Subject: Hand-operated disconnectors for our 40.5 kV substations

Hello,

We run small outdoor substations and need a three-pole, double-column centre-break disconnector with an earthing switch on one side, complete with its stand. After the breaker has opened, one person isolates the unloaded line with a gap that can be seen, then earths that side. We need about 300 sets a year.

Ratings are 40.5 kV, 50 Hz and 630 A, with 20 kA for 4 s and 50 kA peak, also through the earthing switch. Impulse level is 185 kV to earth and 215 kV across the gap. The air is dirty: creepage must be at least 31 mm per kV. It stands in rain and frost, −40 to +40 °C, behind a fence, and must last 2,000 operations.

There is no drive power on site. Each handle should need no more than 250 N. The three poles must touch within 10 mm of each other. Nobody may be able to earth a closed line, or close onto an earth. Both handles must take our padlocks (6 mm shackle) at either end of travel, and each must signal with two "open" and two "closed" contacts, 220 V 5 A, through an M20 cable entry.

The footings exist: two, 1,500 mm apart, each with four M20 anchors on 620 x 300 mm. Phases are 1,200 mm apart. Conductors end in flat 80 mm lugs, four 13.5 mm holes on a 40 mm square. They pull up to 750 N along the pole, 400 N across and 500 N vertically, and must not be swung about when the switch moves. Our earth strip is 50 mm wide with two 13.5 mm holes, 40 mm apart.

With everything moving, keep within 1.2 m along the line, 3.3 m across the phases and 2.7 m high. Our lorry crane lifts 650 kg.

Regards,
Substation projects

# The design

**What the line and the hand ask for**

Two demands pull against each other. The line wants long insulators, firm contacts and posts that stand up to 750 N at their tops. The hand has only 250 N. On a handle 280 mm long its middle lies 230 mm out, so that is 250 × 0.23 = 57.5 N·m to turn six posts, and every choice below spends some of it.

**Air and porcelain**

At roughly 500 kV per metre, 215 kV needs about 430 mm of open gap and 185 kV about 370 mm to earth. I set the posts 650 apart. When the arms stand parallel, the 142 wide heads leave 650 − 142 = 508 mm.

The insulator is 510 high, with 396 between its iron fittings. Thirteen sheds, alternately Ø184 and Ø158 on a core of Ø86, give about 1,330 mm of creepage; 31 × 40.5 asks for 1,256. A silicone-covered glass rod would be lighter, but at the same core it bends about twice as far and the contacts would wander. Porcelain stays. It is cemented into ductile iron cups, with grooves in both walls to key the cement.

**Posts that turn under a side pull**

The conductor pulls 760 mm above the upper bearing: 750 × 0.76 = 570 N·m. Over a bearing spacing of 58 mm, that loads the two bearings with about 10 kN each. Plain bushes would drag with 0.15 × 20.4 kN × 0.0175 m = 54 N·m on a single post, nearly all that the hand can give for six. So each post runs on two tapered roller bearings 32007 X, greased between sealed caps. The S355 spindle sees 570 N·m on Ø35, or 135 MPa.

**One handle, six posts**

Each pole's two posts must turn in opposite directions. Gears would need wheels 650 mm across. A diagonal link between two 110 mm cranks does the same, and both posts finish their quarter turns together. Parallel 150 mm cranks and two interphase rods carry the motion from pole to pole. The main handle turns the near left post directly through an upright pipe, which a driven spring pin fixes to the post's spindle without play. A split coupling grips the pipe's foot: its four M10 bolts, at 10 kN each, hold 0.15 × 40,000 × 0.042 = 252 N·m, against 70 N·m from 250 N at the handle's end.

All five rods have a right-hand and a left-hand M16 thread, so they are adjusted by turning them in place. One turn of an interphase rod shifts a pole's contact by about 12 mm, and it can be locked at any angle.

**Terminals that stand still**

Terminals fixed to the heads would sweep the conductors through 90°. A sliding contact would hold them still, but adds six more sprung joints to the current path. I let each copper stem turn in greased nylon bushes inside the head, joined to it by two packs of forty 0.1 mm copper foils: 320 mm² in all, or 2.0 A/mm². A rain cap over the neck also limits the swivel to 100°.

**Contacts a hand can close**

An upright silvered round rolls in between four copper fingers, each with its own spring. The spring pulls with 75 N/mm × 3.2 mm = 240 N, 24 mm from the finger's heel, and the contact lies about 88 mm from it: 240 × 24/88 = 65 N. More would suit the 50 kA peak better, but the hand cannot supply it. The fingers' weakest section, beside their guide holes, carries 630/253 = 2.5 A/mm². The round closes 5 mm past the fingers' crest, in reserve for posts drawn apart by the conductors. Full pull can part them by 12, which leaves the round 7 mm short of the crest and close to losing touch, so the fingers need a longer crest before release.

**Earthing, and barring the wrong order**

One shaft along the right-hand side carries three aluminium blades. They lie almost level behind the pole bases and rise 78° onto tabs under the open right arms. The handle turns about an upright axis and the shaft about a level one. Bevel gears would need a housing and close alignment outdoors; a crank of 87, a rod with a pivoting knuckle and a ball end, and a lever of 97 do without. Two 120 mm² braids take each blade's current to its base.

A single bolt hole in the base would not take the station's earth strip, so a pad with the strip's two holes is welded on top, right over the braids' studs. Galvanised steel bears about 70 A/mm² for one second, so 20 kA over 4 s needs 20,000 × √4 / 70 = 571 mm²; the pad is 50 x 15, or 750 mm². Across a hole it has only 547, so there the strip bolted on it must share the current.

A sector on the middle right post and a segment on the earthing shaft block each other. This needs no key and no supply.

**Latch, padlock and signals**

A sprung plunger drops into a hole at each end of the handle's travel, and a padlock stops it lifting. With 250 N at the end of a locked handle, 250 × 0.28 = 70 N·m, the plunger takes 70/0.035 = 2,000 N, which bends its 9.6 mm nose at about 290 MPa. It is therefore hardened stainless steel. The handle shaft also turns a four-deck auxiliary switch under a removable cover.

**Stand**

Two pillars, Ø219 x 6, stand on the given footings and carry two channels; three inverted channels are the pole bases. The mechanisms hang on brackets strapped to the pillars. Each pillar also has a spare bracket with a slotted plate.

**Making 300 sets a year**

- Plates and levers are laser-cut, and bent where needed; channels and tubes are sawn; welding joins them. That needs no tooling. Most are galvanised after welding, so closed tubes get drain holes, and threads and bearing seats are masked or plated.
- Terminal housings and rain caps, 1,800 of each a year, are gravity die-cast in A356. That repays a metal die, and asks for draft and machining stock.
- The insulators' iron fittings are sand-cast round a core, then faced and drilled.
- The coupling halves are investment-cast steel with milled dogs.
- Pins, spindles and stems are turned; contacts are milled, turned or cut from copper and silvered.
- Bearings, seals, composite bushes, the rod end, switches, terminal strips, glands and fasteners are bought.

**Order of assembly**

1. Erect the pillars and bolt on the beams.
2. Fit bearings and spindles into each base, and bolt the bases down.
3. Pin on the cross links and interphase rods.
4. Bolt on the cemented insulators, then the heads, built complete on the bench with bushes and contacts greased.
5. Bolt on the earthing shaft and connect its rod.
6. Strap on the brackets, hang the drive pipes, bolt on the wired mechanisms and clamp the couplings with the handles latched.
7. Set rods and stop bolts, then operate twenty times.

**Check against the brief**

- Space: met as drawn. With handles and levers moving it takes about 1,185 x 3,005 x 2,391 mm, against 1,200 x 3,300 x 2,700.
- Shock: missed, and not safe yet. Whoever turns a handle stands inside the fence, with live metal about 2.1 m up, within a raised hand's reach. Pillars and drive pipes must be 550 mm longer, which lifts the porcelain's foot past 2.25 m but the top to 2,941 mm; if the buyer cannot allow that over the 2.7 m, the handles must go outside the fence, which breaks the 1.2 x 3.3 m instead.
- Mass: to be weighed. I estimate 550 kg, or about 590 kg with the longer pillars and drive pipes, which is only 60 kg under what the crane lifts.
- Footings, phase spacing, terminals: met as given: 1,500 and 1,200 mm apart, 22 mm anchor holes on 620 x 300, palms with four 13.5 mm holes on a 40 mm square.
- Earth strip: met, on both pillars and on each pole base. The blades' fault current needs a separate earth lead from each base, whose pad carries 20,000/750 = 27 A/mm² for the 4 s, and up to 37 across a hole.
- Creepage: met, about 1,330 mm against 1,256; even 4% short, as fired porcelain may be, it has 1,275.
- Impulse levels: to be tested. The gap is 508 mm. The least distance to earth is about 390 mm, as the rising blades pass the open left arms.
- 630 A, 20 kA and 50 kA: to be tested. At 65 N a finger, the peak current is the main doubt: its repulsion, at 12.5 kA each, must be worked out first. The braids carry 83 A/mm² for the 4 s, and the earthing jaws 20,000/194 = 103 beside their spring's holes, so the jaws' heating needs a sum too. The base's 6 mm flange has to pass the braids' current from the studs up to the earth pad. Over the 69 mm across the studs' washers that is 20,000/414 = 48 A/mm², where such steel bears 70/√4 = 35: the flange must be thicker there.
- Conductor pull: to be tested, once the fingers have their longer crest. At 750 N the spindle sees 135 MPa, the stem 32 and the porcelain about 10; with 400 N across as well, √(750² + 400²) = 850 N, each sees 13% more. The base's web round the bearing housings and the spindle's sharp shoulder have not been worked out, and must be before release.
- Conductors not swung: met, by 100° of swivel against a quarter turn.
- Hand force: to be tested. I estimate 36 N·m at the main handle with greased contacts. The earthing handle is much the same. Dry contacts are worse, so they need yearly grease. Conductors pulling 750 N also press the six stems into their nylon bushes, which even when greased adds 6 × 0.1 × (1,250 N × 0.015 m + 500 N × 0.009 m) = 14 N·m. That makes 50/0.23 = 217 N at the middle of a hand, to be measured under full pull. Grips 110 mm shorter would ask for 50/0.12 = 417 N.
- Poles together within 10 mm: adjustable; to be tested on each set.
- Wrong order barred: provided; to be tested at both ends.
- Padlocks at both ends: met, with 7 mm holes.
- Signals and M20 entry: met, by two "open" and two "closed" contacts for 220 V 5 A and an M20 gland on each mechanism.
- Frost, rain and 2,000 operations: to be tested.

One more weak spot: the pillar straps' ears yield early, at an estimated 8 N·m on their M16 nuts. These get 7 N·m and thread locker, but a nut's pull scatters by more than that eighth. The straps must grow from 5 to 8 mm, for about 8 × (8/5)² = 20 N·m; then ears and brackets must be tried with 250 N on a padlocked grip.

**Too low to stand under**

The model that follows still has the low stand, and also the fingers' short crest, the bases' 6 mm flanges and the 5 mm straps. These hold up its release.

design.py (build123d, millimetres) builds the pieces and their assembly, and ends with product, the parts list, where each made piece names the folder of its shop programs. Its other words: bodies: what moves as one, the first standing still; joins: how the copies of a body hold; joints: a tree, each at 0 in the pose drawn; stops: copies that meet at the end of a range; loops: pins that close a linkage; followers: pushed along until they touch; springs: their two ends; order: each copy with the way it comes from, and how far; show: about six seconds of the product at work; stands: false if it is held, hung or bolted down; mounted: what a wall, door or bench holds; carries: the load of its use; yearly: how many are made in a year; spec: the ratings, loads, sizes and flows of such a product; tools: tool points with their payload; harnesses: wires and cables with their ends, holds and runs, cut to length. Part 1 of 5:

FILE: design.py
"""Three-pole outdoor centre-break disconnector, 40.5 kV 630 A, with earthing switch, two hand mechanisms and stand."""

from math import acos, atan2, cos, degrees, dist, hypot, radians, sin, sqrt, tan

from build123d import *


# ---- Layout and pose
POLE_PITCH = 1200
POLE_YS = (-POLE_PITCH, 0, POLE_PITCH)
POST_X = 325
PILLAR_Y = 750
SWING = 90  # of posts, handles and terminals
OVERRUN = 0.5  # the posts' stops lie so far past each end of the swing, more than the drive's play
AJAR = 15
RUN, SNUG, SLIP, WELD_PLAY = 0.08, 0.1, 0.2, 0.3  # play of a running fit, a close one, a loose one, and of a spigot that is welded in
SLIDE = 0.02  # play of a fit g6, which a hand pushes together
ZINC_PLAY = 0.5  # play of a loose fit whose shaft is then hot-dip galvanised
FINE_EDGE, RING_EDGE, EDGE, THREAD_EDGE = 0.5, 0.8, 1, 1.5  # chamfers
EDGE_BREAK = 0.4  # on cut edges that a hand meets, where the piece is too large to tumble
CUT_CORNER, PLATE_CORNER = 2, 6  # radii of laser-cut corners
CONE_PRESS, LIGHT_PRESS, PRESS, BUSH_PRESS, NYLON_PRESS, CAP_PRESS = 0.01, 0.025, 0.04, 0.06, 0.1, 0.09  # interference of press fits
BRONZE_CLOSURE, NYLON_CLOSURE = 0.05, 0.3  # a bush's bore closes so far when it is pressed in, and nylon's as it swells
DRAFT, CAST_STOCK, SAND_DRAFT, SAND_STOCK = 1.5, 1.5, 2, 2.5  # of die castings, and of sand castings
SHUT_OFF = 3  # draft where a die's core shuts on its cavity
BLEND, ROOT_BLEND = 2, 3  # radii of cast edges and corners
CLEAR = {4: 4.5, 5: 5.5, 6: 6.6, 8: 9, 10: 11, 12: 14, 16: 18}  # clearance holes
POINT, TIP_EDGE = 0.3, 0.6  # length of a drill's point, in diameters; chamfer of a screw's tip
CORE = {4: 3.3, 5: 4.2, 6: 5, 8: 6.8, 10: 8.5, 16: 14}  # tap drills
PITCH = {4: 0.7, 5: 0.8, 6: 1, 8: 1.25, 10: 1.5, 16: 2, 35: 1.5}

# ---- Standard parts
HEXAGON = {6: (10, 4, 5.2), 8: (13, 5.3, 6.8), 10: (16, 6.4, 8.4), 12: (18, 7.5, 10.8), 16: (24, 10, 14.8)}  # flats, head, nut
WASHER = {6: (6.4, 12, 1.6), 10: (10.5, 20, 2), 12: (13, 24, 2.5), 16: (17, 30, 3)}  # bore, outside, thickness
LOCK_WASHER = {4: (4.1, 7.6, 0.9), 5: (5.1, 9.2, 1.2), 6: (6.1, 11.8, 1.6), 10: (10.2, 18.1, 2.2), 12: (12.2, 21.1, 2.5), 16: (16.2, 27.4, 3.5)}  # DIN 127 B, pressed flat
CLINCH_SHANK, CLINCH_BODY = (6.4, 0.9), (8.7, 2)  # self-clinching nut M5
SPRING_WASHER = (8.4, 18, 2)  # DIN 6796 8, pressed flat
O_RING, O_RING_GROOVE = (26.5, 2), (26.8, 2.7)  # bore and cord; root and width, for a bore of 30
CLIP = {5: (11, 0.7), 9: (18.5, 1.1), 12: (23, 1.3)}  # DIN 6799 by groove: outside, thickness
CLIP_GROOVE = {groove: t + 0.05 for groove, (_, t) in CLIP.items()}
PAN_HEAD = {4: (8, 3.1), 5: (9.5, 3.7)}
SOCKET_HEAD = {5: (8.5, 4), 10: (16, 8)}  # across, key
PAD_SCREW_HEAD, PAD_SCREW_KEY, PAD_SCREW_L, CAP_SCREW_KEY, KEY_SINK = 17.92, 5, 25, 2.5, 3  # ISO 10642 M8, ISO 4026 M5
WING_BOSS, WING_ROOT, WING_TIP, WING_W, WING_T, WING_SCREW_L = (10, 8, 6.5), (6, 6.5), (9.5, 9), 6.5, 2, 8  # DIN 316 M5
GLAND_THREAD, GLAND_BODY, GLAND_CAP, GLAND_NECK, GLAND_BORE, GLAND_NUT = (20, 15), (24, 5), (24, 13), 7, 11, (26, 5)  # M20 x 1.5, long thread
BEARING_BORE, BEARING_D, BEARING_W, CUP_W = 35, 62, 18, 14  # tapered roller bearing 32007 X
RACE_D, RACE_ANGLE, CONE_RIBS = 49.5, 17, (42, 49)
LIP_SEAL_D, LIP_SEAL_W, LIP_SEAL_WALL, LIP_SQUEEZE = 55, 7, 1.5, 0.25  # shaft seal DIN 3760 A 45 x 55 x 7
SEAL_LEAD_D, SEAL_LEAD_L = 41.5, 4  # the cone by which a shaft enters it against the lip, DIN 3760
NIPPLE_THREAD_L, NIPPLE_HEX, NIPPLE_NECK, NIPPLE_HEAD, NIPPLE_BORE = 5.5, (7, 3), (4.5, 5.5), (6.5, 10), 2  # DIN 71412 A M6
SHAFT_NUT_D, SHAFT_NUT_H, SHAFT_NUT_FACE, SHAFT_NUT_SLOT, THREAD_RELIEF = 52, 8, 44, (2, 5), (32.7, 3)  # DIN 981 KM 7, M35 x 1.5

# ---- Stand
CHANNEL_W, CHANNEL_H, CHANNEL_T = 100, 48, 6  # flanges of even thickness
PILLAR_D, PILLAR_WALL, PILLAR_L = 219, 6, 1405
PLATE_T = 15
FOOT, FOOT_CORNER, ANCHORS, ANCHOR_D = (680, 360), 12, (620, 300), 22
TOP_PLATE, TOP_BOLTS = (366, 340), (330, 310)
VENT_D, WEEP_Z, WEEP_ANGLE = 60, 13, 45  # the pillar is shut above; it breathes through its foot, and a weep hole just over the weld
DRAIN_D, DRAIN_AT = 10, 18  # lets air and zinc out of each end of a closed tube
GUSSET_W, GUSSET_H, GUSSET_T, GUSSET_NOSE, GUSSET_TOE = 50, 100, 8, 8, 3
EARTH_PAD, EARTH_PAD_HOLES, EARTH_PAD_Z, EARTH_PAD_ANGLE = (100, 50, 8), (20, 60), 250, 45  # holes: from its end
BEAM_L, BEAM_BACK = 2790, 139
BEAM_Z = PILLAR_L + 2 * PLATE_T
BASE_Z = BEAM_Z + CHANNEL_W

# ---- Brackets
BRACKET_BACK = PILLAR_D / 2 + CHANNEL_H
BRACKET_TAIL = 175
BRACKET_RODS, BRACKET_ROD_L, BRACKET_ROD_OUT = (286, 58), 300, 72
STRAP_W, STRAP_T, STRAP_EAR, STRAP_SPAN, STRAP_WRAP, STRAP_KNEE = 50, 5, 13, 344, 150, 8
ARM_BOX, ARM_BOX_WALL = (50, 50), 3
SLOTTED_H, SLOTTED_T, SLOT_W = 115, 8, 15
SPARE_PLATE, MOUNTING_PLATE = dict(width=210, slot=40, pitch=126), dict(width=160, slot=25)
SPARE_ARM_L = 300
BRACKET_DROP, SPARE_DROP = 5, 114  # of the channels' middles under the mechanism's deck
MOUNT_X = 95  # from a mechanism's shaft to its mounting face
STAND_OFF_L = POST_X - MOUNT_X - SLOTTED_T - BRACKET_BACK

# ---- Pole base and bearings
BASE_L, BASE_BOLTS = 800, (320, 60)
BASE_TOP = BASE_Z + CHANNEL_H
BASE_FIXINGS = [(s * BASE_BOLTS[0] / 2, s * BASE_BOLTS[1] / 2) for s in (-1, 1)]
BASE_SPACER_D, BASE_SPACER_WALL = 22, 4
BEAM_HOLES = [(y + s * bolts[1] / 2, side * CHANNEL_W / 2, bolts[0] / 2 - BEAM_BACK)
              for side, bolts, ys in ((1, BASE_BOLTS, POLE_YS), (-1, TOP_BOLTS, (-PILLAR_Y, PILLAR_Y))) for y in ys for s in (-1, 1)]
END_HOLES, END_HOLE_DROP = (354, 386), 32
BRAID_STUDS, BRAID_STUD_DROP, BRAID_ANGLE = (250, 205), 28, 30  # in the far flange
BASE_PAD, BASE_PAD_LAP = (190, 50, 15), 90  # for 20 kA over 4 s; it lies so far on the base, over the braids' studs
SIDE_HOLES = ((-32, 18, 11), (32, 18, 11), *((s * x, END_HOLE_DROP, CLEAR[10]) for x in END_HOLES for s in (-1, 1)))
HOUSING_D, HOUSING_Z, HOUSING_L = 76, 1552, 90
HOUSING_BORE, BEARING_SINK, NIPPLE_ANGLE = 56, 7, 35
HOUSING_HOLE, HOUSING_SEAT_D = HOUSING_D + SLIP, BEARING_D - LIGHT_PRESS
LOWER_BEARING_Z = HOUSING_Z + BEARING_SINK
UPPER_BEARING_Z = HOUSING_Z + HOUSING_L - BEARING_SINK - BEARING_W
CRANK_Z, CRANK_T, CRANK_SIDE, CRANK_ROOT = 1652, 8, 130, 60
SHOULDER_D, SPINDLE_HEAD, SPINDLE_SPIGOT = 45, (64, 4), (45, 3)  # across, high
SPINDLE_END_Z, SPINDLE_THREAD_L, SPACER_L = 1528, 19, 13
DUST_CAP_D, DUST_CAP_T, DUST_CAP_SPIGOT, DUST_CAP_BORE = 79, 5, 5, SHOULDER_D + 2
STUB_D, STUB_PIN_Z, STUB_TAIL = 28, 1485, 21
STOP_LUG, STOP_R, STOP_Z = (32, 8, 37), 55, 1610
STOP_ARM, STOP_ARM_GAP, STOP_BOLT_L = (20, 10, 53), 16, 40

# ---- Linkage
LINK_CRANK, LEFT_CRANK_ANGLE, RIGHT_CRANK_ANGLE = 110, 30, -60  # angles when closed
LINK_PIN_D, LINK_PIN_L, LINK_PIN_HEAD, LINK_BUSH_D = 12, 46, (16, 3), 14
FORK_T, FORK_W, FORK_EYE_D, FORK_LIFT = 4, 26, 28, 0.2
FORK_OFFSET, FORK_KNEE, FORK_KNEE_R, FORK_L = 28, 40, 50, 102
ROD_D, ROD_NUT_L, ROD_NUT_AT, ROD_TIP_AT, ROD_THREAD_L = 16, 16, 88, 64, 80  # "at": from the pin
TOMMY_D = 6  # hole for the bar that turns and holds a cross link's rod
LINK_PIN_GRIP = FORK_T + FORK_LIFT + CRANK_T
ROD_NUT_AF = HEXAGON[ROD_D][0]
PHASE_CRANK, PHASE_CRANK_ANGLE = 150, 135
PHASE_PIN_D, PHASE_PIN_L, PHASE_PIN_SEAT, PHASE_BUSH_D = 16, 40, 2, 18
PIN_SEAT_D, PIN_SPIGOT_D, PLUG_WELD = 22, 12, 2
EYE_T, EYE_W, EYE_L, EYE_SPACER_D = 6, 30, 103, 26
PHASE_PIPE_D, PHASE_PIPE_WALL, PHASE_PIPE_L, STUD_D, STUD_SPIGOT_L = 27, 3, 900, 25, 15
PHASE_PIPE_HOLES = (STUD_SPIGOT_L + DRAIN_D, PHASE_PIPE_L - STUD_SPIGOT_L - DRAIN_D)  # upright, through both walls
STUD_L = (POLE_PITCH - PHASE_PIPE_L) / 2 - ROD_TIP_AT

# ---- Insulator, heights from its foot
POST_Z, POST_H = CRANK_Z + CRANK_T, 510
POST_CIRCLE, EAR_R = 140, 15
POST_SQUARE = POST_CIRCLE / sqrt(2)
FOOT_FITTING = dict(root=117, mouth=113, high=60, flange=16, disc=140, bore=100, corner=1.5)
TOP_FITTING = dict(root=109, mouth=105, high=54, flange=13, disc=134, bore=92, corner=3)
FOOT_SPOT_D, FOOT_SPOT_DEPTH = 22, 1.5  # spot faces under the bolts' heads, open outward so that rain runs off
FOOT_SPOT_Z = FOOT_FITTING["flange"] - FOOT_SPOT_DEPTH
FITTING_FLOOR, CEMENT_COLLAR, CEMENT_LAP = 12, 10, 4
CUSHION_T, KEY_ZS, KEY_W, KEY_DEPTH = 2, (25, 41), 10, 2  # cork under the porcelain, and grooves that key the cement
FOOT_END_D, TOP_END_D, CORE_D = 84, 76, 86
SHEDS, SHED_Z, SHED_PITCH, SHED_DS, SHED_RIM, SHED_RISE = 13, 83, 28.6, (184, 158), 3, 11
SHED_SLOPES, SHED_ROOT_R = (3, 11), 6  # degrees under and over a shed
GLAZE_ZS = (FOOT_FITTING["high"] + CEMENT_COLLAR, SHED_Z + (SHEDS - 1) * SHED_PITCH + SHED_RISE)  # the porcelain lies bare between these

# ---- Head, heights from the insulator's top, x along the arm
HEAD_Z = POST_Z + POST_H
HEAD_D, HEAD_H, HEAD_WALL, HEAD_FLANGE, HEAD_RIM_D = 112, 125, 6.5, 16, 128
BELL_CORNER, BELL_EDGE, NOSE_X, NOSE_W = 11, 6, 76, 50
HEAD_BLOCK, HEAD_BLOCK_H, BLOCK_CORNER = (70, 142), 34, 4.2
ARCH_X, ARCH_W, ARCH_R, RIB_T, RIB_TOP = 62, 52, 10, 10, (66, 118)
NECK_D, NECK_TOP, NECK_BORE, NECK_FLANGE = 55, 150, 36, (44, 3)
BACK_FLAT, BACK_SPOT, BACK_SPOT_D = 54.5, 50.5, 19  # the flat under the column of bolts, and their spot faces
LINK_PAD, LINK_PAD_W = 40, 20  # the face inside it
LINK_ZS, LINK_W, LINK_HOLES, LINK_END_L, LINK_R = (45, 89), 40, 20, 22, 25
FOILS, FOIL_T = 40, 0.1
LINK_T = FOILS * FOIL_T
LINK_BOLT_ZS = [z + s * LINK_HOLES / 2 for z in LINK_ZS for s in (-1, 1)]
LINK_BAR, LINK_SEAT_TOP, LINK_BOLT_L = (18, 84, 8), 110, 25
LINK_MIDDLE = sum(LINK_ZS) / 2
STEM_BRIDGE_Z, STEM_BRIDGE_T, STEM_BRIDGE_W, STEM_BRIDGE_END = 13, 5, 42, 16  # carries the stem's foot
BRIDGE_SCREWS, BRIDGE_BOSS_W, BRIDGE_TAP = [(0, s * 55) for s in (-1, 1)], 14, 12
FOOT_BUSH_D, FOOT_BUSH_L, FOOT_FLANGE = 25, 8, (36, 3)
STEM_D, STEM_BODY_D, STEM_FLATS, STEM_FOOT_D, STEM_SPIGOT_D = 30, 36, 24, 18, 22
STEM_FOOT, STEM_BODY, STEM_SHOULDER, STEM_TOP = 4, (STEM_BRIDGE_Z + FOOT_FLANGE[1], 115), 171, 208
STEM_FLAT_L, STEM_SEAL_Z, STEM_TAP = 88, 162, 18
CAP_D, CAP_Z, CAP_H, CAP_BOSS, CAP_NOTCH = 69, 127, 32, (45, 7), 10
CAP_BORE, CAP_PIN_D, CAP_LIFT = 58, 29, 1
CAP_HOLLOW = NECK_TOP + CAP_LIFT - CAP_Z
CAP_LEAD_D, CAP_LEAD_L = 31.2, 1.3  # the cone by which the cap's bore goes over the stem's O-ring
CAP_SCREW_Z, CAP_SCREW_L, CAP_SCREW_ANGLE, CAP_SCREW_SEAT = 28, 20, 45, (5.2, 5)  # its tip stands in a hole in the stem
SWIVEL_LUG_W, SWIVEL_LUG_H, SWIVEL_SPARE = 6, 10, 5  # a terminal swivels so many degrees past each end of its post's swing
PAD_W, PAD_T, PAD_END, PAD_TOP, PAD_HOLES, PAD_HOLE_D = 80, 10, 102, 221, 40, 13.5
PAD_H, PAD_SOCKET, PAD_BOSS, PAD_SINK_D = PAD_TOP - STEM_SHOULDER, STEM_TOP - STEM_SHOULDER + 1, (32, 37), 18
PAD_CORNER, PAD_NECK = 4, (34, 60)
PAD_RIB_T, PAD_RIB_XS, PAD_RIB_FOOT = 6, (-14, -74), 7
PAD_BOLTS = [(PAD_W / 2 - PAD_END + x * PAD_HOLES / 2, y * PAD_HOLES / 2) for x in (-1, 1) for y in (-1, 1)]
ARM_D, ARM_WALL, ARM_Z, ARM_START = 40, 4, 40, 80
SEAT_XS, SEAT_Y, SEAT_BOSS_D, SEAT_BACK_R = (105, 150), 32, 24, 25
SEAT_Z, SEAT_TOP, SEAT_START, SEAT_END = 44, 55, 79, 165
SEAT_BOLTS = [(x, s * SEAT_Y) for x in SEAT_XS for s in (-1, 1)]
CLAMP_T, CLAMP_SPAN, ARM_CLAMP_EAR, ARM_CLAMP_L, ARM_CLAMP_WRAP = 3, 86, 9, 76, 96
SPIGOT_D, SPIGOT_L = ARM_D - 2 * ARM_WALL - 0.15, 15  # brazed into the arm
FINGER_ARM_END, MALE_ARM_END = 236, 280
MALE_D, MALE_H, MALE_CENTRE, MALE_EDGE = 40, 54, 329, 2
MALE_FLAT, MALE_SCREW_SEAT, MALE_SCREW_L, MALE_SINK_D = 15, 3, 35, 19  # from its axis: the notch behind, the screw's seat in front
HOLDER_H, HOLDER_WAIST, HOLDER_EDGE, HOLDER_GROOVE, HOLDER_TAP = 44, 28, 6, (3, 2), 18
HOLDER_L = MALE_CENTRE - MALE_FLAT - MALE_ARM_END
FINGER_BLOCK, FINGER_BLOCK_EDGE = (34, 54, 50), 4
ARM_FLANGE_T, ARM_FLANGE_SCREWS = 4, (42, 38)
PILOT_D, PILOT_L, BLOCK_TAP = 20, 3, 8.5  # the finger block's pilot in that flange, and its threads
FINGER_W, FINGER_T, FINGER_PITCH, FINGER_HEEL, FINGER_GUIDE, FINGER_PULL = 22, 4, 23, 238, 244, 262
FINGER_SLOPE, FINGER_FLARE, FINGER_TIP_L, FINGER_R = 10, 35, 16, 12
FINGER_SET = 1.2  # the male contact spreads each finger so far at its crest
OVERTRAVEL = 5  # and closes so far past it, as the conductors' rated pull draws the posts up to 12 apart
FINGER_CREST = 2 * POST_X - MALE_CENTRE + OVERTRAVEL
GUIDE_D, GUIDE_HEAD, GUIDE_LIFT, GUIDE_THREAD_L, GUIDE_RELIEF, GUIDE_SLOT = 6, (9, 3.5), 0.3, 9, (2.9, 1.6), (1.5, 1.5)
CHEEK_T, POCKET_DEPTH, POCKET_R = 4, 21, 6
CONTACT_SPRING = dict(wire=2.5, outer=14, active_coils=3, free_length=19.5, fitted_length=16.5)
DRAW_PIN_D, DRAW_PIN_HEAD, DRAW_PIN_FLATS, DRAW_PIN_TAP, FINGER_SCREW_L = 7.7, 2, 12, 10, 12
SPRING_SEAT_BORE, SPRING_SEAT_D, SPRING_SEAT_L, SPRING_SEAT_T = 8, 10, 2.8, 1
SPRING_STACK = SPRING_SEAT_T + CONTACT_SPRING["fitted_length"]
TAB_X, TAB_W, TAB_T, TAB_EDGE, TAB_DROPS = 235, 30, 8, 1, (92, 72)
TAB_WEDGE_L, TAB_WEDGE_ANGLE = 18, 4  # on both faces, toward the blade
TAB_CLAMP_W, TAB_CLAMP_SPAN, TAB_CLAMP_EAR, TAB_CLAMP_WRAP, TAB_BOLT_Y = 25, 78, 1.5, 124, 32

# ---- Earthing switch
EARTH_X, EARTH_Z, EARTH_Y0, EARTH_L = 505, 1585, -1400, 3000
PIPE_D, PIPE_WALL, PIPE_BORE = 42, 3, 42.6  # PIPE_BORE: of what slides over the pipe
BEARER_T, BEARER_BORE, BEARER_FLANGE_D, BEARER_FLANGE = 6, 48, 56, 3
BARB_D, BARB_L = 48.8, 3  # keeps a bush in its bearer in frost
BEARER_XS, BEARER_ZS, BEARER_KNEE = (-165, 35), (-56, 42), (-105, -4)  # from the shaft's axis
HUB_D, HUB_L, HUB_FLAT, HUB_PIN_D, HUB_PLATE_D = 55, 40, 25, 10, 65
EARTH_COLLAR_D, EARTH_COLLAR_L, COLLAR_ANGLE, SET_BOLT_L, THRUST_D, THRUST_T = 60, 16, 40, 16, 58, 6
BLADE_D, BLADE_BORE, BLADE_SPAN, BLADE_BOLTS = 32, 22, (35, 435), (55, 85, 410)
BLADE_FLATS, BLADE_FLAT_L = 28, 32  # they seat the braids' lugs, DIN 46234 10-120 or tubular ones up to 30 wide
BLADE_ROOT_END, BRAID_L = 100, 380
TIP_SPAN, TONGUE_START, TONGUE_T, TONGUE_HOLE = (390, 480), 10, 6, 8.2
JAW_SPAN, JAW_W, JAW_T, JAW_GUIDE, JAW_PULL, JAW_WING = (447, 610), 32, 4, 455, 469, (55, 15, 20)  # wing: long, wide, angle
SECTOR_R, SECTOR_T, SECTOR_CORNER, SECTOR_HEEL, SECTOR_NOTCH = 158, 6, 36, -63, (70, 22, 3)  # notch round the stop arm: reach, width, corner
SECTOR_BOLTS, SECTOR_SHOULDER = (3, 1, 0), 80  # which of the post's bolts hold it
SEGMENT_R, SEGMENT_Y, SEGMENT_T, SEGMENT_ANGLE, SEGMENT_GAPS = 95, 62, 6, 75, (3, 2)  # gaps beside and under the sector
EARTH_DRIVE_Y, OUTRIGGER_L = 1320, 108
EARTH_CRANK, EARTH_CRANK_ANGLE, EARTH_CRANK_Z, EARTH_CRANK_T, EARTH_CRANK_HUB, EARTH_CRANK_TIP = 87, 127, 1586, 6, 26, 14
EARTH_LEVER, EARTH_LEVER_ANGLE, EARTH_LEVER_T, EARTH_LEVER_TIP = 97, 135, 8, 18
KNUCKLE, KNUCKLE_PIN_L, TRUNNION_D, TRUNNION_L, TRUNNION_HOLE = (26, 40, 26), 39, 12, 18, 12.3
TRUNNION_AT, TRUNNION_PIN_D, TRUNNION_PIN_AT = 8.5, 4, 14  # from the knuckle's axis; a spring pin keeps each trunnion in
EARTH_FORK_L, EARTH_FORK_W, EARTH_FORK_T, EARTH_FORK_GAP, BRIDGE_T, BRIDGE_HOLE = 110, 25, 5, KNUCKLE[1] + 0.6, 8, ROD_D + 0.25
BALL_D, BALL_W, BALL_SPACER_D, BALL_SPACER, BALL_BOLT_HOLE = 28.5, 21, 24, 6, 16.5  # rod end SI 16
ROD_END_L, ROD_END_THREAD, ROD_END_EYE, ROD_END_SHANK, ROD_END_COLLAR, ROD_END_NECK = 64, 28, (42, 15), (22, 41), (27, 8), 20

# ---- Hand mechanisms, heights from the top of the deck
MAIN_DECK_Z, EARTH_DECK_Z = 830, 820
EARTH_HANDLE_ANGLE = 290
DECK_FRONT, DECK_W, DECK_SKIRT, DECK_T, DECK_EAVE, SKIRT_T = 58, 150, 36, 3, 9, 2
BACK_PLATE_H, BACK_PLATE_T, MOUNT_BOLTS = 120, 6, (116, 85)
COVER, COVER_T, COVER_LIP, COVER_BOTTOM, COVER_SCREW_Y, COVER_SCREW_Z, COVER_HOLE = (78, 118), 1.5, 29, -253, 40, -217, 6.5
GASKET_T, GASKET_SQUEEZE, GASKET_LAP = 3, 1, 3  # lap: to each side of the cover's outline
FRAME_W, FRAME_T, FRAME_FLOOR, GLAND_HOLE, EARTH_SCREW, EARTH_STUD = 112, 5, -232, 20.3, (-15, 40), (-12, -36)
FRAME_X = COVER[0] / 2 - COVER_T
SHELF_Z, SHELF_W, SHELF_H, SHELF_HOLE, SHELF_SCREW_Y, SHELF_SCREW_Z = -72, 56, 22, 14, 18, -58
SWITCH_SIDE, SWITCH_CORNER, SWITCH_L, SWITCH_HEAD, SWITCH_DECK, SWITCH_SEAM = 50, 4, 70, 14, 13, 1
SWITCH_SCREW, SWITCH_TAP, SWITCH_SHAFT_D, SWITCH_SHAFT_L, TANG_T = 18, 10, 10, 20, 4  # a cam switch's fixing square of 36
SIGNALS = ("CLOSED_LAMP", "OPEN_LAMP", "CLOSED_INTERLOCK", "OPEN_INTERLOCK")  # the contact of each deck
SWITCH_CLAMP, SWITCH_CLAMP_XS = (18, 8, 10), (-8, 12)  # a deck's two terminals; the decks take the sides in turn
SWITCH_CLAMPS = [(SWITCH_CLAMP_XS[k // 2], (-1) ** k * (SWITCH_SIDE + SWITCH_CLAMP[1]) / 2, -SWITCH_HEAD - (k + 0.5) * SWITCH_DECK) for k in range(len(SIGNALS))]
TANG_SLOT, TANG_GAP = (TANG_T + SLIP, 10), 1
STRIP, STRIP_FOOT, STRIP_ENTRY, STRIP_Z, STRIP_SCREW_Y = (98, 22, 16), 7.5, 10, -202, 44
WAYS, WIRE_PITCH, CLAMP_SCREW = 2 * len(SIGNALS), 9, (5, 2, 1)  # a terminal's screw: across, sunk, slot
WIRE_LS = (105, 90, 58, 46)
JOURNAL_D, SLEEVE_D, SLEEVE_BORE, SLEEVE_L = 30, 44, 34, 50
BUSH_L, BUSH_FLANGE_D, BUSH_FLANGE = 16, 42, 2
SLEEVE_HOLE, HANDLE_SEAL_Z = SLEEVE_D + 0.25, 5
COLLAR_D, COLLAR_L, END_PLAY, THIN_NUT_H = 47, 14, 0.2, 4
COLLAR_DROP = SLEEVE_L + 2 * BUSH_FLANGE + END_PLAY + COLLAR_L  # under the lever or crank
SET_FLAT, SET_FLAT_L = 14, 10  # on a journal, for the collar's set bolt
RING_D, RING_T = 90, 6
GUTTER_W, GUTTER_H = 6, 3  # under the index ring, from each of its hollows out to the rim
LEVER_Z, LEVER_T, LEVER_END, HANDLE_R, GRIP_D, GRIP_LAP = 16, 6, 64, 280, 20, 12
GRIP_SLOT = LEVER_T + SLIP
LEVER_HUB_D, LEVER_WS, LEVER_TONGUE, LEVER_HOLE, GRIP_EDGE = 58, (56, 30), 19, 14.5, 3
PEG_R, PEG_SIDE, PEG_L, PEG_GAP, PEG_ANGLE, PEG_EAR_W = 29, 12, 20, 1.5, -125, 30  # a square peg, welded into a notch of the lever
LATCH_SPARE = OVERRUN + 0.3  # degrees from each end of the swing out to its latch hole: the latch drops as the posts meet their stops
LATCH_ANGLES, LATCH_SWING = (-LATCH_SPARE, SWING + LATCH_SPARE), SWING + 2 * LATCH_SPARE
PEG_SPARE = 1  # degrees that a handle can turn past each hole of its latch
GUTTER_ANGLES = (*LATCH_ANGLES, PEG_ANGLE + SWING / 2)
HANDLE_SHAFT_D, HANDLE_SHAFT_END = 32, -66
FLANGE, FLANGE_Z, FLANGE_T, FLANGE_BORE, FLANGE_WEB = (76, 36, 8), 97, 8, 20, 42  # long, wide, corner; the web lies between the slots
LATCH_R, LATCH_LIFT, LATCH_DEPTH = 35, 7, 5
BARREL_D, BARREL_TOP, SPRING_BORE, SPRING_TOP = 23, 54, 12.5, 51
SPRING_D, SPRING_WIRE, SPRING_COILS, SPRING_FREE = 11.5, 1, 7, 32
PLUNGER_NOSE_D, PLUNGER_D, PLUNGER_TAIL_D, PLUNGER_SHOULDER, PLUNGER_TAP = 10, 14, 9, 28, 10
NOSE_PLAY, PLUNGER_PLAY = 0.4, 0.15
LUG_T, LUG_W, LUG_HEEL, LUG_TOP, LUG_CORNER, LUG_HOLE = 3, 24, -11, 80, 4, 10
LOCK_LUG_X, PULL_TAB_X, PADLOCK_Z, PADLOCK_D, LUG_ANGLE = 18, 14.5, 71, 7, 25  # for a shackle of 6
PULL_WINGS = (18, 52)  # the pull tab's foot stands out on both sides of the lug, for two gloved fingers
DOG_R, DOG_SLOT, DOG_CAST_D, DOG_L = 29, 14, 15, 12
DOG_D = DOG_SLOT - SLIP  # milled
COUPLING_Z, COUPLING_H, COUPLING_D, COUPLING_W, COUPLING_EAR, COUPLING_BOLTS = 114, 52, 60, 84, (5, 25), (62, 30)
YOKE_D, YOKE_FLATS, YOKE_FLAT_Z, YOKE_SOCKET, YOKE_SPAN, YOKE_SPIGOT_L = 40, 37, -18, STUB_TAIL + 2, (-31, 17), 12
YOKE_PIN_L = 35
YOKE_Z = STUB_PIN_Z - MAIN_DECK_Z
DRIVE_PIPE_L = YOKE_Z + YOKE_SPAN[0] - COUPLING_Z


def polar(r, angle, centre=(0, 0)):
    return (centre[0] + r * cos(radians(angle)), centre[1] + r * sin(radians(angle)))


def heading(a, b):
    return degrees(atan2(b[1] - a[1], b[0] - a[0]))


def crank_angle(centre, crank, pin, rod, side):
    """The angle of a crank about centre whose pin is one rod's length from another pin."""
    d = dist(centre, pin)
    return (heading(centre, pin) + side * degrees(acos((crank**2 + d**2 - rod**2) / (2 * crank * d)))) % 360


# ---- What follows from the linkages
LINK_L = dist(polar(LINK_CRANK, LEFT_CRANK_ANGLE, (-POST_X, 0)), polar(LINK_CRANK, RIGHT_CRANK_ANGLE, (POST_X, 0)))
LINK_HALF = sqrt((LINK_L / 2) ** 2 - FORK_OFFSET**2)
LINK_ROD_L = round(2 * (LINK_HALF - ROD_TIP_AT), -1)
LEFT_PIN, STOPPED_PIN = (polar(LINK_CRANK, LEFT_CRANK_ANGLE + angle, (-POST_X, 0)) for angle in (AJAR, -OVERRUN))
RIGHT_AJAR, RIGHT_STOPPED = (RIGHT_CRANK_ANGLE % 360 - crank_angle((POST_X, 0), LINK_CRANK, pin, LINK_L, 1) for pin in (LEFT_PIN, STOPPED_PIN))
CLOSED, OPEN = -OVERRUN - AJAR, SWING + OVERRUN - AJAR
RIGHT_PIN = polar(LINK_CRANK, RIGHT_CRANK_ANGLE - RIGHT_AJAR, (POST_X, 0))
LINK_Z = POST_Z + FORK_LIFT - ROD_NUT_AF / 2
PHASE_PIN = polar(PHASE_CRANK, PHASE_CRANK_ANGLE + AJAR, (-POST_X, 0))
KNUCKLE_X, KNUCKLE_Y = polar(EARTH_CRANK, EARTH_CRANK_ANGLE, (-POST_X, EARTH_DRIVE_Y))
KNUCKLE_Z = EARTH_CRANK_Z + EARTH_CRANK_T + PHASE_PIN_SEAT + KNUCKLE[2] / 2
BALL_X, BALL_Z = polar(EARTH_LEVER, EARTH_LEVER_ANGLE, (EARTH_X, EARTH_Z))
EARTH_LINK_L = dist((KNUCKLE_X, KNUCKLE_Z), (BALL_X, BALL_Z))
EARTH_ROD_L = round(EARTH_LINK_L - EARTH_FORK_L - ROD_END_L + 22)
KNUCKLE_CLOSED_X = polar(EARTH_CRANK, EARTH_CRANK_ANGLE - SWING, (-POST_X, 0))[0]
BLADE_SWING = EARTH_LEVER_ANGLE - crank_angle((EARTH_X, EARTH_Z), EARTH_LEVER, (KNUCKLE_CLOSED_X, KNUCKLE_Z), EARTH_LINK_L, -1)
BLADE_CLOSED = heading((EARTH_X, EARTH_Z), (POST_X, HEAD_Z + ARM_Z))
BLADE_ANGLE = BLADE_CLOSED + BLADE_SWING
TAB_LEAN = BLADE_CLOSED - 90  # the tab of an open arm lies along its blade
POST_BOLTS = [polar(POST_CIRCLE / 2, 45 + 90 * k) for k in range(4)]

PARTING = Plane.XY.offset(-CAST_STOCK)
ON_FLOOR = (Align.CENTER, Align.CENTER, Align.MIN)
FROM_X = (Align.MIN, Align.CENTER, Align.CENTER)
FROM_X_ON_FLOOR = (Align.MIN, Align.CENTER, Align.MIN)


# ======== Sketches and stock shapes that several pieces share

def half_section(*points):
    """Half the section of a turned piece, as (radius, z)."""
    with BuildSketch(Plane.XZ) as section:
        with BuildLine():
            Polyline(*points, close=True)
        make_face()
    return section.sketch


def steps_section(z, *steps, bore=0):
    """Half the section of a stepped shaft that starts at z; each step is (diameter, z of its end), and a cone has two diameters."""
    points = [(bore / 2, z)]
    for *ds, end in steps:
        points += [(ds[0] / 2, points[-1][1]), (ds[-1] / 2, end)]
    return half_section(*dict.fromkeys(points), (bore / 2, points[-1][1]))


def sealed_steps(d, z):
    """The steps of a shaft up to and through the groove for an O-ring at z."""
    root, width = O_RING_GROOVE
    return (d, z - width / 2), (root, z + width / 2)


def tap_drill_depth(d, depth):
    return depth + 3 * PITCH[d]


def blind_thread(d, depth):
    """What a tap and its drill take away under z = 0."""
    with BuildPart() as p:
        revolve(steps_section(-tap_drill_depth(d, depth), (CORE[d], -depth), (d, 0)), Axis.Z)
    return p.part


def blind_hole(d, depth):
    """What a drill takes away under z = 0, down to its point."""
    with BuildPart() as p:
        revolve(half_section((0, 0), (d / 2, 0), (d / 2, POINT * d - depth), (0, -depth)), Axis.Z)
    return p.part


def lean(height, angle=DRAFT):
    """How far a drafted wall moves over that height."""
    return height * tan(radians(angle))


def cast_block(plan, high, edge, stock=CAST_STOCK, angle=DRAFT):
    """A drafted block that stands on the parting, with stock under z = 0; its top edge is rounded."""
    parting = Plane.XY.offset(-stock)
    with BuildPart() as p:
        extrude(parting * plan, high + stock)
        draft(p.faces().filter_by(Plane.XY, reverse=True), parting, angle)
        fillet(p.edges().group_by(Axis.Z)[-1], edge)
    return p.part


def seam_of(builder):
    """Where the last feature meets the rest of a casting, down to the parting."""
    return [edge for edge in builder.edges(Select.NEW) if edge.center().Z > 0]


def rounded_plan(length, width, corner, align=Align.CENTER):
    with BuildSketch() as plan:
        RectangleRounded(length, width, corner, align=(align, Align.CENTER))
    return plan.sketch


def bent_section(plane, points, t, radii):
    """The section of a strip t thick along a centre line, with an inside radius at each corner."""
    line = [Vector(*p) for p in points]
    ways = [(b - a).normalized() for a, b in zip(line, line[1:])]
    lefts = [Vector(-w.Y, w.X) for w in ways]
    mitres = [lefts[0], *((a + b) / (1 + a.dot(b)) for a, b in zip(lefts, lefts[1:])), lefts[-1]]
    left, right = ([p + m * (side * t / 2) for p, m in zip(line, mitres)] for side in (1, -1))
    with BuildSketch(plane) as section:
        with BuildLine():
            Polyline(*right, *reversed(left), close=True)
        make_face()
        for k, r in enumerate(radii, 1):
            inner, outer = (left, right) if ways[k - 1].cross(ways[k]).Z > 0 else (right, left)
            fillet(section.vertices().sort_by_distance(inner[k])[0], r)
            fillet(section.vertices().sort_by_distance(outer[k])[0], r + t)
    return section.sketch


def lever_outline(hub, length, tip):
    """Two circles and their tangents."""
    touch = degrees(acos((hub - tip) / length))
    with BuildSketch() as outline:
        Polygon(polar(hub, -touch), polar(tip, -touch, (length, 0)), polar(tip, touch, (length, 0)), polar(hub, touch), align=None)
        Circle(hub)
        with Locations((length, 0)):
            Circle(tip)
    return outline.sketch


def ends_of(builder, axis=Axis.Z):
    """The edges of the two end faces."""
    groups = builder.edges().group_by(axis)
    return groups[0] + groups[-1]


def dressed(blank, axis=Axis.Z):
    """The blank with the cut edges round its two end faces broken."""
    with BuildPart() as p:
        add(blank)
        faces = p.faces().filter_by(axis).sort_by(axis)
        chamfer(faces[0].outer_wire().edges() + faces[-1].outer_wire().edges(), EDGE_BREAK)
    return p.part


def saddle(d, t, ear, wrap, span, width, holes, hole_d, knee=CLAMP_T):
    """A strap over a round of diameter d along y. It wraps so many degrees; its ears lie at z = ear."""
    apex, mid = (d + t) / 2 / cos(radians(wrap / 2)), ear + t / 2
    foot = (apex - mid) / tan(radians(wrap / 2))
    with BuildPart() as p:
        extrude(bent_section(Plane.XZ, [(-span / 2, mid), (-foot, mid), (0, apex), (foot, mid), (span / 2, mid)], t, (knee, d / 2, knee)), width / 2, both=True)
        with Locations(*holes):
            Hole(hole_d / 2)
    return p.part


def channel(start, end):
    """Channel 100 x 48 along x, its back on z = 0."""
    with BuildPart() as p:
        with BuildSketch(Plane.YZ.offset(start)):
            Rectangle(CHANNEL_W, CHANNEL_H, align=(Align.CENTER, Align.MIN))
            with Locations((0, CHANNEL_T)):
                Rectangle(CHANNEL_W - 2 * CHANNEL_T, CHANNEL_H, align=(Align.CENTER, Align.MIN), mode=Mode.SUBTRACT)
        extrude(amount=end - start)
    return p.part


def tube(d, bore, length, edge=0):
    with BuildPart() as p:
        Cylinder(d / 2, length, align=ON_FLOOR)
        if bore:
            Hole(bore / 2)
        if edge:
            chamfer(ends_of(p), edge)
    return p.part


def drains(depth, length):
    """Where the underside of a tube along z is drilled."""
    return [(0, -depth / 2, z) for z in (DRAIN_AT, length - DRAIN_AT)]


def box_tube(length):
    with BuildPart() as p:
        with BuildSketch():
            RectangleRounded(*ARM_BOX, 2 * ARM_BOX_WALL)
            offset(amount=-ARM_BOX_WALL, mode=Mode.SUBTRACT)
        extrude(amount=length)
        with Locations(*drains(ARM_BOX[1], length)):
            Cylinder(DRAIN_D / 2, ARM_BOX[1], rotation=(90, 0, 0), mode=Mode.SUBTRACT)
    return p.part


def flanged_bush(bore, d, length, flange_d, flange_t, edge=FINE_EDGE):
    """The flange lies under z = 0."""
    with BuildPart() as p:
        revolve(steps_section(-flange_t, (flange_d, 0), (d, length), bore=bore), Axis.Z)
        chamfer(ends_of(p), edge)
    return p.part


# ======== Stand and brackets

def foot_plate_blank():
    with BuildPart() as p:
        with BuildSketch():
            RectangleRounded(*FOOT, FOOT_CORNER)
        extrude(amount=PLATE_T)
        with GridLocations(*ANCHORS, 2, 2):
            Hole(ANCHOR_D / 2)
        Hole(VENT_D / 2)
    return p.part


def make_foot_plate():
    with BuildPart() as p:
        add(foot_plate_blank())
        chamfer(p.edges().group_by(Axis.Z)[-1], EDGE_BREAK)
    return p.part


def make_pillar():
    with BuildPart() as p:
        add(tube(PILLAR_D, PILLAR_D - 2 * PILLAR_WALL, PILLAR_L))
        with Locations((PILLAR_D / 2, 0, WEEP_Z)):
            Cylinder(DRAIN_D / 2, 4 * PILLAR_WALL, rotation=(0, 90, 0), mode=Mode.SUBTRACT)
    return p.part


def top_plate_blank():
    with BuildPart() as p:
        with BuildSketch():
            RectangleRounded(*TOP_PLATE, PLATE_CORNER)
        extrude(amount=PLATE_T)
        with GridLocations(*TOP_BOLTS, 2, 2):
            Hole(CLEAR[12] / 2)
    return p.part


def make_top_plate():
    return dressed(top_plate_blank())


def make_gusset():
    with BuildPart() as p:
        with BuildSketch():
            Polygon((0, 0), (GUSSET_W, 0), (GUSSET_W, GUSSET_TOE), (GUSSET_NOSE, GUSSET_H), (0, GUSSET_H), align=None)
        extrude(amount=GUSSET_T / 2, both=True)
    return p.part


def earth_bar(length, width, t):
    """A bar end 50 for the station's earth strip: two holes 13.5, 20 and 60 from the end."""
    with BuildPart() as p:
        Box(length, width, t, align=FROM_X)
        with Locations(*[(length - x, 0) for x in EARTH_PAD_HOLES]):
            Hole(PAD_HOLE_D / 2)
    return p.part


def make_earth_pad():
    return earth_bar(*EARTH_PAD)


def make_base_earth_pad():
    """Welded on top of a pole base, it leads the blade's fault current to the station's strip."""
    return earth_bar(*BASE_PAD)


def make_cross_beam():
    with BuildPart() as p:
        add(dressed(channel(-BEAM_L / 2, BEAM_L / 2), Axis.X))
        with Locations(*BEAM_HOLES):
            Cylinder(CLEAR[12] / 2, 3 * CHANNEL_T, rotation=(90, 0, 0), mode=Mode.SUBTRACT)
    return p.part


def bracket_channel(start, end):
    with BuildPart() as p:
        add(dressed(channel(start, end), Axis.X))
        with GridLocations(*BRACKET_RODS, 2, 2):
            Hole(CLEAR[16] / 2)
    return p.part


def make_main_bracket():
    return bracket_channel(PILLAR_Y - POLE_PITCH - ARM_BOX[0] / 2, BRACKET_TAIL)


def make_earthing_bracket():
    return bracket_channel(-BRACKET_TAIL, EARTH_DRIVE_Y - PILLAR_Y + ARM_BOX[0] / 2)


def make_spare_bracket():
    return bracket_channel(-BRACKET_TAIL, BRACKET_TAIL)


def make_stand_off():
    return box_tube(STAND_OFF_L)


def make_spare_arm():
    return box_tube(SPARE_ARM_L)


def bracket_plate(width, slot, pitch=MOUNT_BOLTS[0]):
    with BuildPart() as p:
        with BuildSketch():
            RectangleRounded(width, SLOTTED_H, CUT_CORNER)
            with GridLocations(pitch, MOUNT_BOLTS[1], 2, 2):
                SlotOverall(slot, SLOT_W, mode=Mode.SUBTRACT)
        extrude(amount=SLOTTED_T)
    return p.part


def make_slotted_plate():
    return bracket_plate(**SPARE_PLATE)


def make_mounting_plate():
    return bracket_plate(**MOUNTING_PLATE)


def strap_blank():
    return saddle(PILLAR_D, STRAP_T, STRAP_EAR, STRAP_WRAP, STRAP_SPAN, STRAP_W, [(s * BRACKET_RODS[0] / 2, 0) for s in (-1, 1)], CLEAR[16], STRAP_KNEE)


def make_pillar_strap():
    with BuildPart() as p:
        add(strap_blank())
        chamfer(ends_of(p, Axis.Y) + ends_of(p, Axis.X).filter_by(Axis.Y), EDGE_BREAK)
    return p.part


# ======== Pole base, bearings and cranks

def make_pole_base():
    with BuildPart() as p:
        add(dressed(channel(-BASE_L / 2, BASE_L / 2), Axis.X))
        with GridLocations(2 * POST_X, 0, 2, 1):
            Hole(HOUSING_HOLE / 2)
        with GridLocations(*BASE_BOLTS, 2, 2):
            Hole(CLEAR[12] / 2)
        chamfer(p.edges(Select.LAST).group_by(Axis.Z)[0], EDGE_BREAK)
        for x, drop, d in SIDE_HOLES:
            with Locations((x, 0, drop)):
                Cylinder(d / 2, CHANNEL_W, rotation=(90, 0, 0), mode=Mode.SUBTRACT)
        with Locations(*[(x, -CHANNEL_W / 2, BRAID_STUD_DROP) for x in BRAID_STUDS]):
            Cylinder(CLEAR[12] / 2, 3 * CHANNEL_T, rotation=(90, 0, 0), mode=Mode.SUBTRACT)
        chamfer(ends_of(p, Axis.Y).filter_by(GeomType.CIRCLE), EDGE_BREAK)
    return p.part


def make_base_spacer():
    """Inside the channel, so that a fixing bolt clamps solid steel."""
    return tube(BASE_SPACER_D, BASE_SPACER_D - 2 * BASE_SPACER_WALL, CHANNEL_H - CHANNEL_T)


def make_bearing_housing():
    seat = BEARING_SINK + BEARING_W
    with BuildPart() as p:
        add(tube(HOUSING_D, HOUSING_BORE, HOUSING_L))
        with Locations((0, 0, 0), (0, 0, HOUSING_L - seat)):  # seats 62 N7 for the cups of bearings 32007 X
            Cylinder(HOUSING_SEAT_D / 2, seat, align=ON_FLOOR, mode=Mode.SUBTRACT)
        chamfer(ends_of(p), EDGE)
        with Locations((0, 0, HOUSING_L / 2)):  # tapped M6 for the grease nipple
            Cylinder(6 / 2, HOUSING_D, rotation=(0, 90, 0), align=ON_FLOOR, mode=Mode.SUBTRACT)
    return p.part


def make_stop_lug():
    with BuildPart() as p:
        Box(*STOP_LUG, align=FROM_X_ON_FLOOR)
    return p.part


def make_bearing_spacer():
    """Between the lower cone, at z = 0, and the nut; the lower seal runs on it."""
    with BuildPart() as p:
        revolve(steps_section(0, (SEAL_LEAD_D, SHOULDER_D, SEAL_LEAD_L), (SHOULDER_D, SPACER_L), bore=BEARING_BORE + SNUG), Axis.Z)
        chamfer(p.edges().group_by(Axis.Z)[-1], FINE_EDGE)
    return p.part

def spindle_steps():
    """Thread M35 x 1.5 and its relief; seats for bearings 32007 X, g6 for the lower cone, which the nut sets, and k5 for the upper one;
    lead-in and land for the seal; head and spigot. z = 0 is the crank plate's underside."""
    thread_end, (relief_d, relief_w) = SPINDLE_END_Z + SPINDLE_THREAD_L - CRANK_Z, THREAD_RELIEF
    sliding, tight, seat = BEARING_BORE - SLIDE, BEARING_BORE + CONE_PRESS, UPPER_BEARING_Z - CRANK_Z
    return ((BEARING_BORE, thread_end), (relief_d, thread_end + relief_w), (sliding, seat - EDGE), (sliding, tight, seat), (tight, seat + BEARING_W),
            (SEAL_LEAD_D, SHOULDER_D, seat + BEARING_W + SEAL_LEAD_L), (SHOULDER_D, -SPINDLE_HEAD[1]), (SPINDLE_HEAD[0], 0), (SPINDLE_SPIGOT[0] - WELD_PLAY, SPINDLE_SPIGOT[1]))


def make_spindle():
    with BuildPart() as p:
        revolve(steps_section(SPINDLE_END_Z - CRANK_Z, *spindle_steps()), Axis.Z)
        chamfer(ends_of(p), EDGE)
    return p.part


def make_drive_spindle():
    with BuildPart() as p:
        revolve(steps_section(STUB_PIN_Z - STUB_TAIL - CRANK_Z, (STUB_D - SLIP, SPINDLE_END_Z - CRANK_Z), *spindle_steps()), Axis.Z)
        chamfer(ends_of(p), EDGE)
        with Locations((0, 0, STUB_PIN_Z - CRANK_Z)):
            Cylinder(LINK_PIN_D / 2, STUB_D, rotation=(0, 90, 0), mode=Mode.SUBTRACT)
    return p.part


def make_dust_cap():
    """Pressed into an end of the housing, which lies at z = 0; it carries a lip seal."""
    with BuildPart() as p:
        revolve(steps_section(-DUST_CAP_SPIGOT, (HOUSING_SEAT_D + CAP_PRESS, 0), (DUST_CAP_D, DUST_CAP_T), bore=DUST_CAP_BORE), Axis.Z)
        with Locations((0, 0, -DUST_CAP_SPIGOT)):  # seat 55 H8 for a seal DIN 3760
            Cylinder(LIP_SEAL_D / 2, LIP_SEAL_W, align=ON_FLOOR, mode=Mode.SUBTRACT)
        chamfer(ends_of(p), RING_EDGE)
    return p.part


def crank_plate(*arms):
    """The plate under an insulator; each arm is (radius, angle, hole)."""
    with BuildPart() as p:
        with BuildSketch():
            RectangleRounded(CRANK_SIDE, CRANK_SIDE, EAR_R)
            for r, angle, _ in arms:
                with Locations(Rot(0, 0, angle)):
                    Polygon((0, -CRANK_ROOT / 2), (r, -EAR_R), (r, EAR_R), (0, CRANK_ROOT / 2), align=None)
                with Locations(polar(r, angle)):
                    Circle(EAR_R)
        extrude(amount=CRANK_T)
        Hole(SPINDLE_SPIGOT[0] / 2)
        with Locations(*POST_BOLTS):
            Hole(CLEAR[12] / 2)
        for r, angle, d in arms:
            with Locations(polar(r, angle)):
                Hole(d / 2)
    return p.part


def make_left_crank():
    return crank_plate((LINK_CRANK, LEFT_CRANK_ANGLE, LINK_BUSH_D), (PHASE_CRANK, PHASE_CRANK_ANGLE, PIN_SPIGOT_D))


def make_right_crank():
    return crank_plate((LINK_CRANK, RIGHT_CRANK_ANGLE, LINK_BUSH_D))


def make_stop_arm():
    with BuildPart() as p:
        Box(*STOP_ARM, align=(Align.CENTER, Align.MIN, Align.MAX))
        with Locations((0, 0, STOP_Z - CRANK_Z)):  # tapped M10
            Cylinder(10 / 2, 3 * STOP_ARM[1], rotation=(90, 0, 0), mode=Mode.SUBTRACT)
    return p.part


def crank_pin(plate, carried, length):
    """A pin plug-welded into a crank from below, with a seat and a groove for a clip DIN 6799 12."""
    groove = PHASE_PIN_SEAT + carried + 2 * END_PLAY
    d = PHASE_PIN_D - RUN
    with BuildPart() as p:
        revolve(steps_section(PLUG_WELD - plate, (PIN_SPIGOT_D - SNUG, 0), (PIN_SEAT_D, PHASE_PIN_SEAT),
                              (d, groove), (12, groove + CLIP_GROOVE[12]), (d, length)), Axis.Z)
        chamfer(ends_of(p), EDGE)
    return p.part


def make_crank_pin():
    return crank_pin(CRANK_T, 2 * EYE_T, PHASE_PIN_L)


# ======== Cross links and interphase rods

def make_fork_plate():
    """The pin's hole is at the origin; the tail is cranked round the insulator's flange."""
    with BuildPart() as p:
        with BuildSketch():
            add(bent_section(Plane.XY, [(0, 0), (FORK_KNEE, FORK_OFFSET), (FORK_L, FORK_OFFSET)], FORK_W, (FORK_KNEE_R,)))
            Circle(FORK_EYE_D / 2)
        extrude(amount=FORK_T)
        Hole(LINK_PIN_D / 2)
    return p.part


def make_rod_nut():
    with BuildPart() as p:
        add(hexagon(ROD_NUT_AF, ROD_NUT_L))
        Hole(ROD_D / 2)  # tapped M16
    return p.part


def make_left_hand_rod_nut():
    return make_rod_nut()


def make_link_rod():
    """M16 left hand at z = 0 and right hand at the other end: turning it in place brings the two arms into line."""
    with BuildPart() as p:
        add(tube(ROD_D, 0, LINK_ROD_L, THREAD_EDGE))
        with Locations((0, 0, LINK_ROD_L / 2)):
            Cylinder(TOMMY_D / 2, 2 * ROD_D, rotation=(90, 0, 0), mode=Mode.SUBTRACT)
    return p.part


def clevis_pin(grip, length, play):
    """Head above z = 0, and a groove for a clip DIN 6799 9."""
    d, groove = LINK_PIN_D - play, -grip - END_PLAY
    with BuildPart() as p:
        revolve(steps_section(-length, (d, groove - CLIP_GROOVE[9]), (9, groove), (d, 0), LINK_PIN_HEAD), Axis.Z)
        chamfer(ends_of(p), EDGE)
    return p.part


def make_link_pin():
    return clevis_pin(LINK_PIN_GRIP, LINK_PIN_L, RUN)


def make_rod_eye():
    with BuildPart() as p:
        with BuildSketch():
            Circle(EYE_W / 2)
            Rectangle(EYE_L, EYE_W, align=(Align.MIN, Align.CENTER))
        extrude(amount=EYE_T)
        Hole(PHASE_BUSH_D / 2)
    return p.part


def make_interphase_pipe():
    """Its two cross holes take the bar that turns it, and let zinc and rain out."""
    with BuildPart() as p:
        add(dressed(tube(PHASE_PIPE_D, PHASE_PIPE_D - 2 * PHASE_PIPE_WALL, PHASE_PIPE_L)))
        with Locations(*[(0, 0, z) for z in PHASE_PIPE_HOLES]):
            Cylinder(DRAIN_D / 2, 2 * PHASE_PIPE_D, rotation=(90, 0, 0), mode=Mode.SUBTRACT)
    return p.part


def make_rod_stud():
    with BuildPart() as p:
        revolve(steps_section(-STUD_SPIGOT_L, (PHASE_PIPE_D - 2 * PHASE_PIPE_WALL - WELD_PLAY, 0), (STUD_D, STUD_L - ROD_THREAD_L), (ROD_D, STUD_L)), Axis.Z)
        chamfer(ends_of(p), THREAD_EDGE)
    return p.part


def make_left_hand_rod_stud():
    """With a right-hand stud in its other end, an interphase pipe is turned in place to bring two poles into step."""
    return make_rod_stud()


def make_eye_spacer():
    return tube(EYE_SPACER_D, PHASE_PIN_D + SLIP, EYE_T)


# ======== Insulator

def keyed_wall(r, side):
    """A wall at radius r, upward through two grooves; side is 1 where they go outward."""
    return [(r + side * depth, z + share * KEY_W) for z in KEY_ZS for depth, share in ((0, -0.5), (KEY_DEPTH, -0.2), (KEY_DEPTH, 0.2), (0, 0.5))]
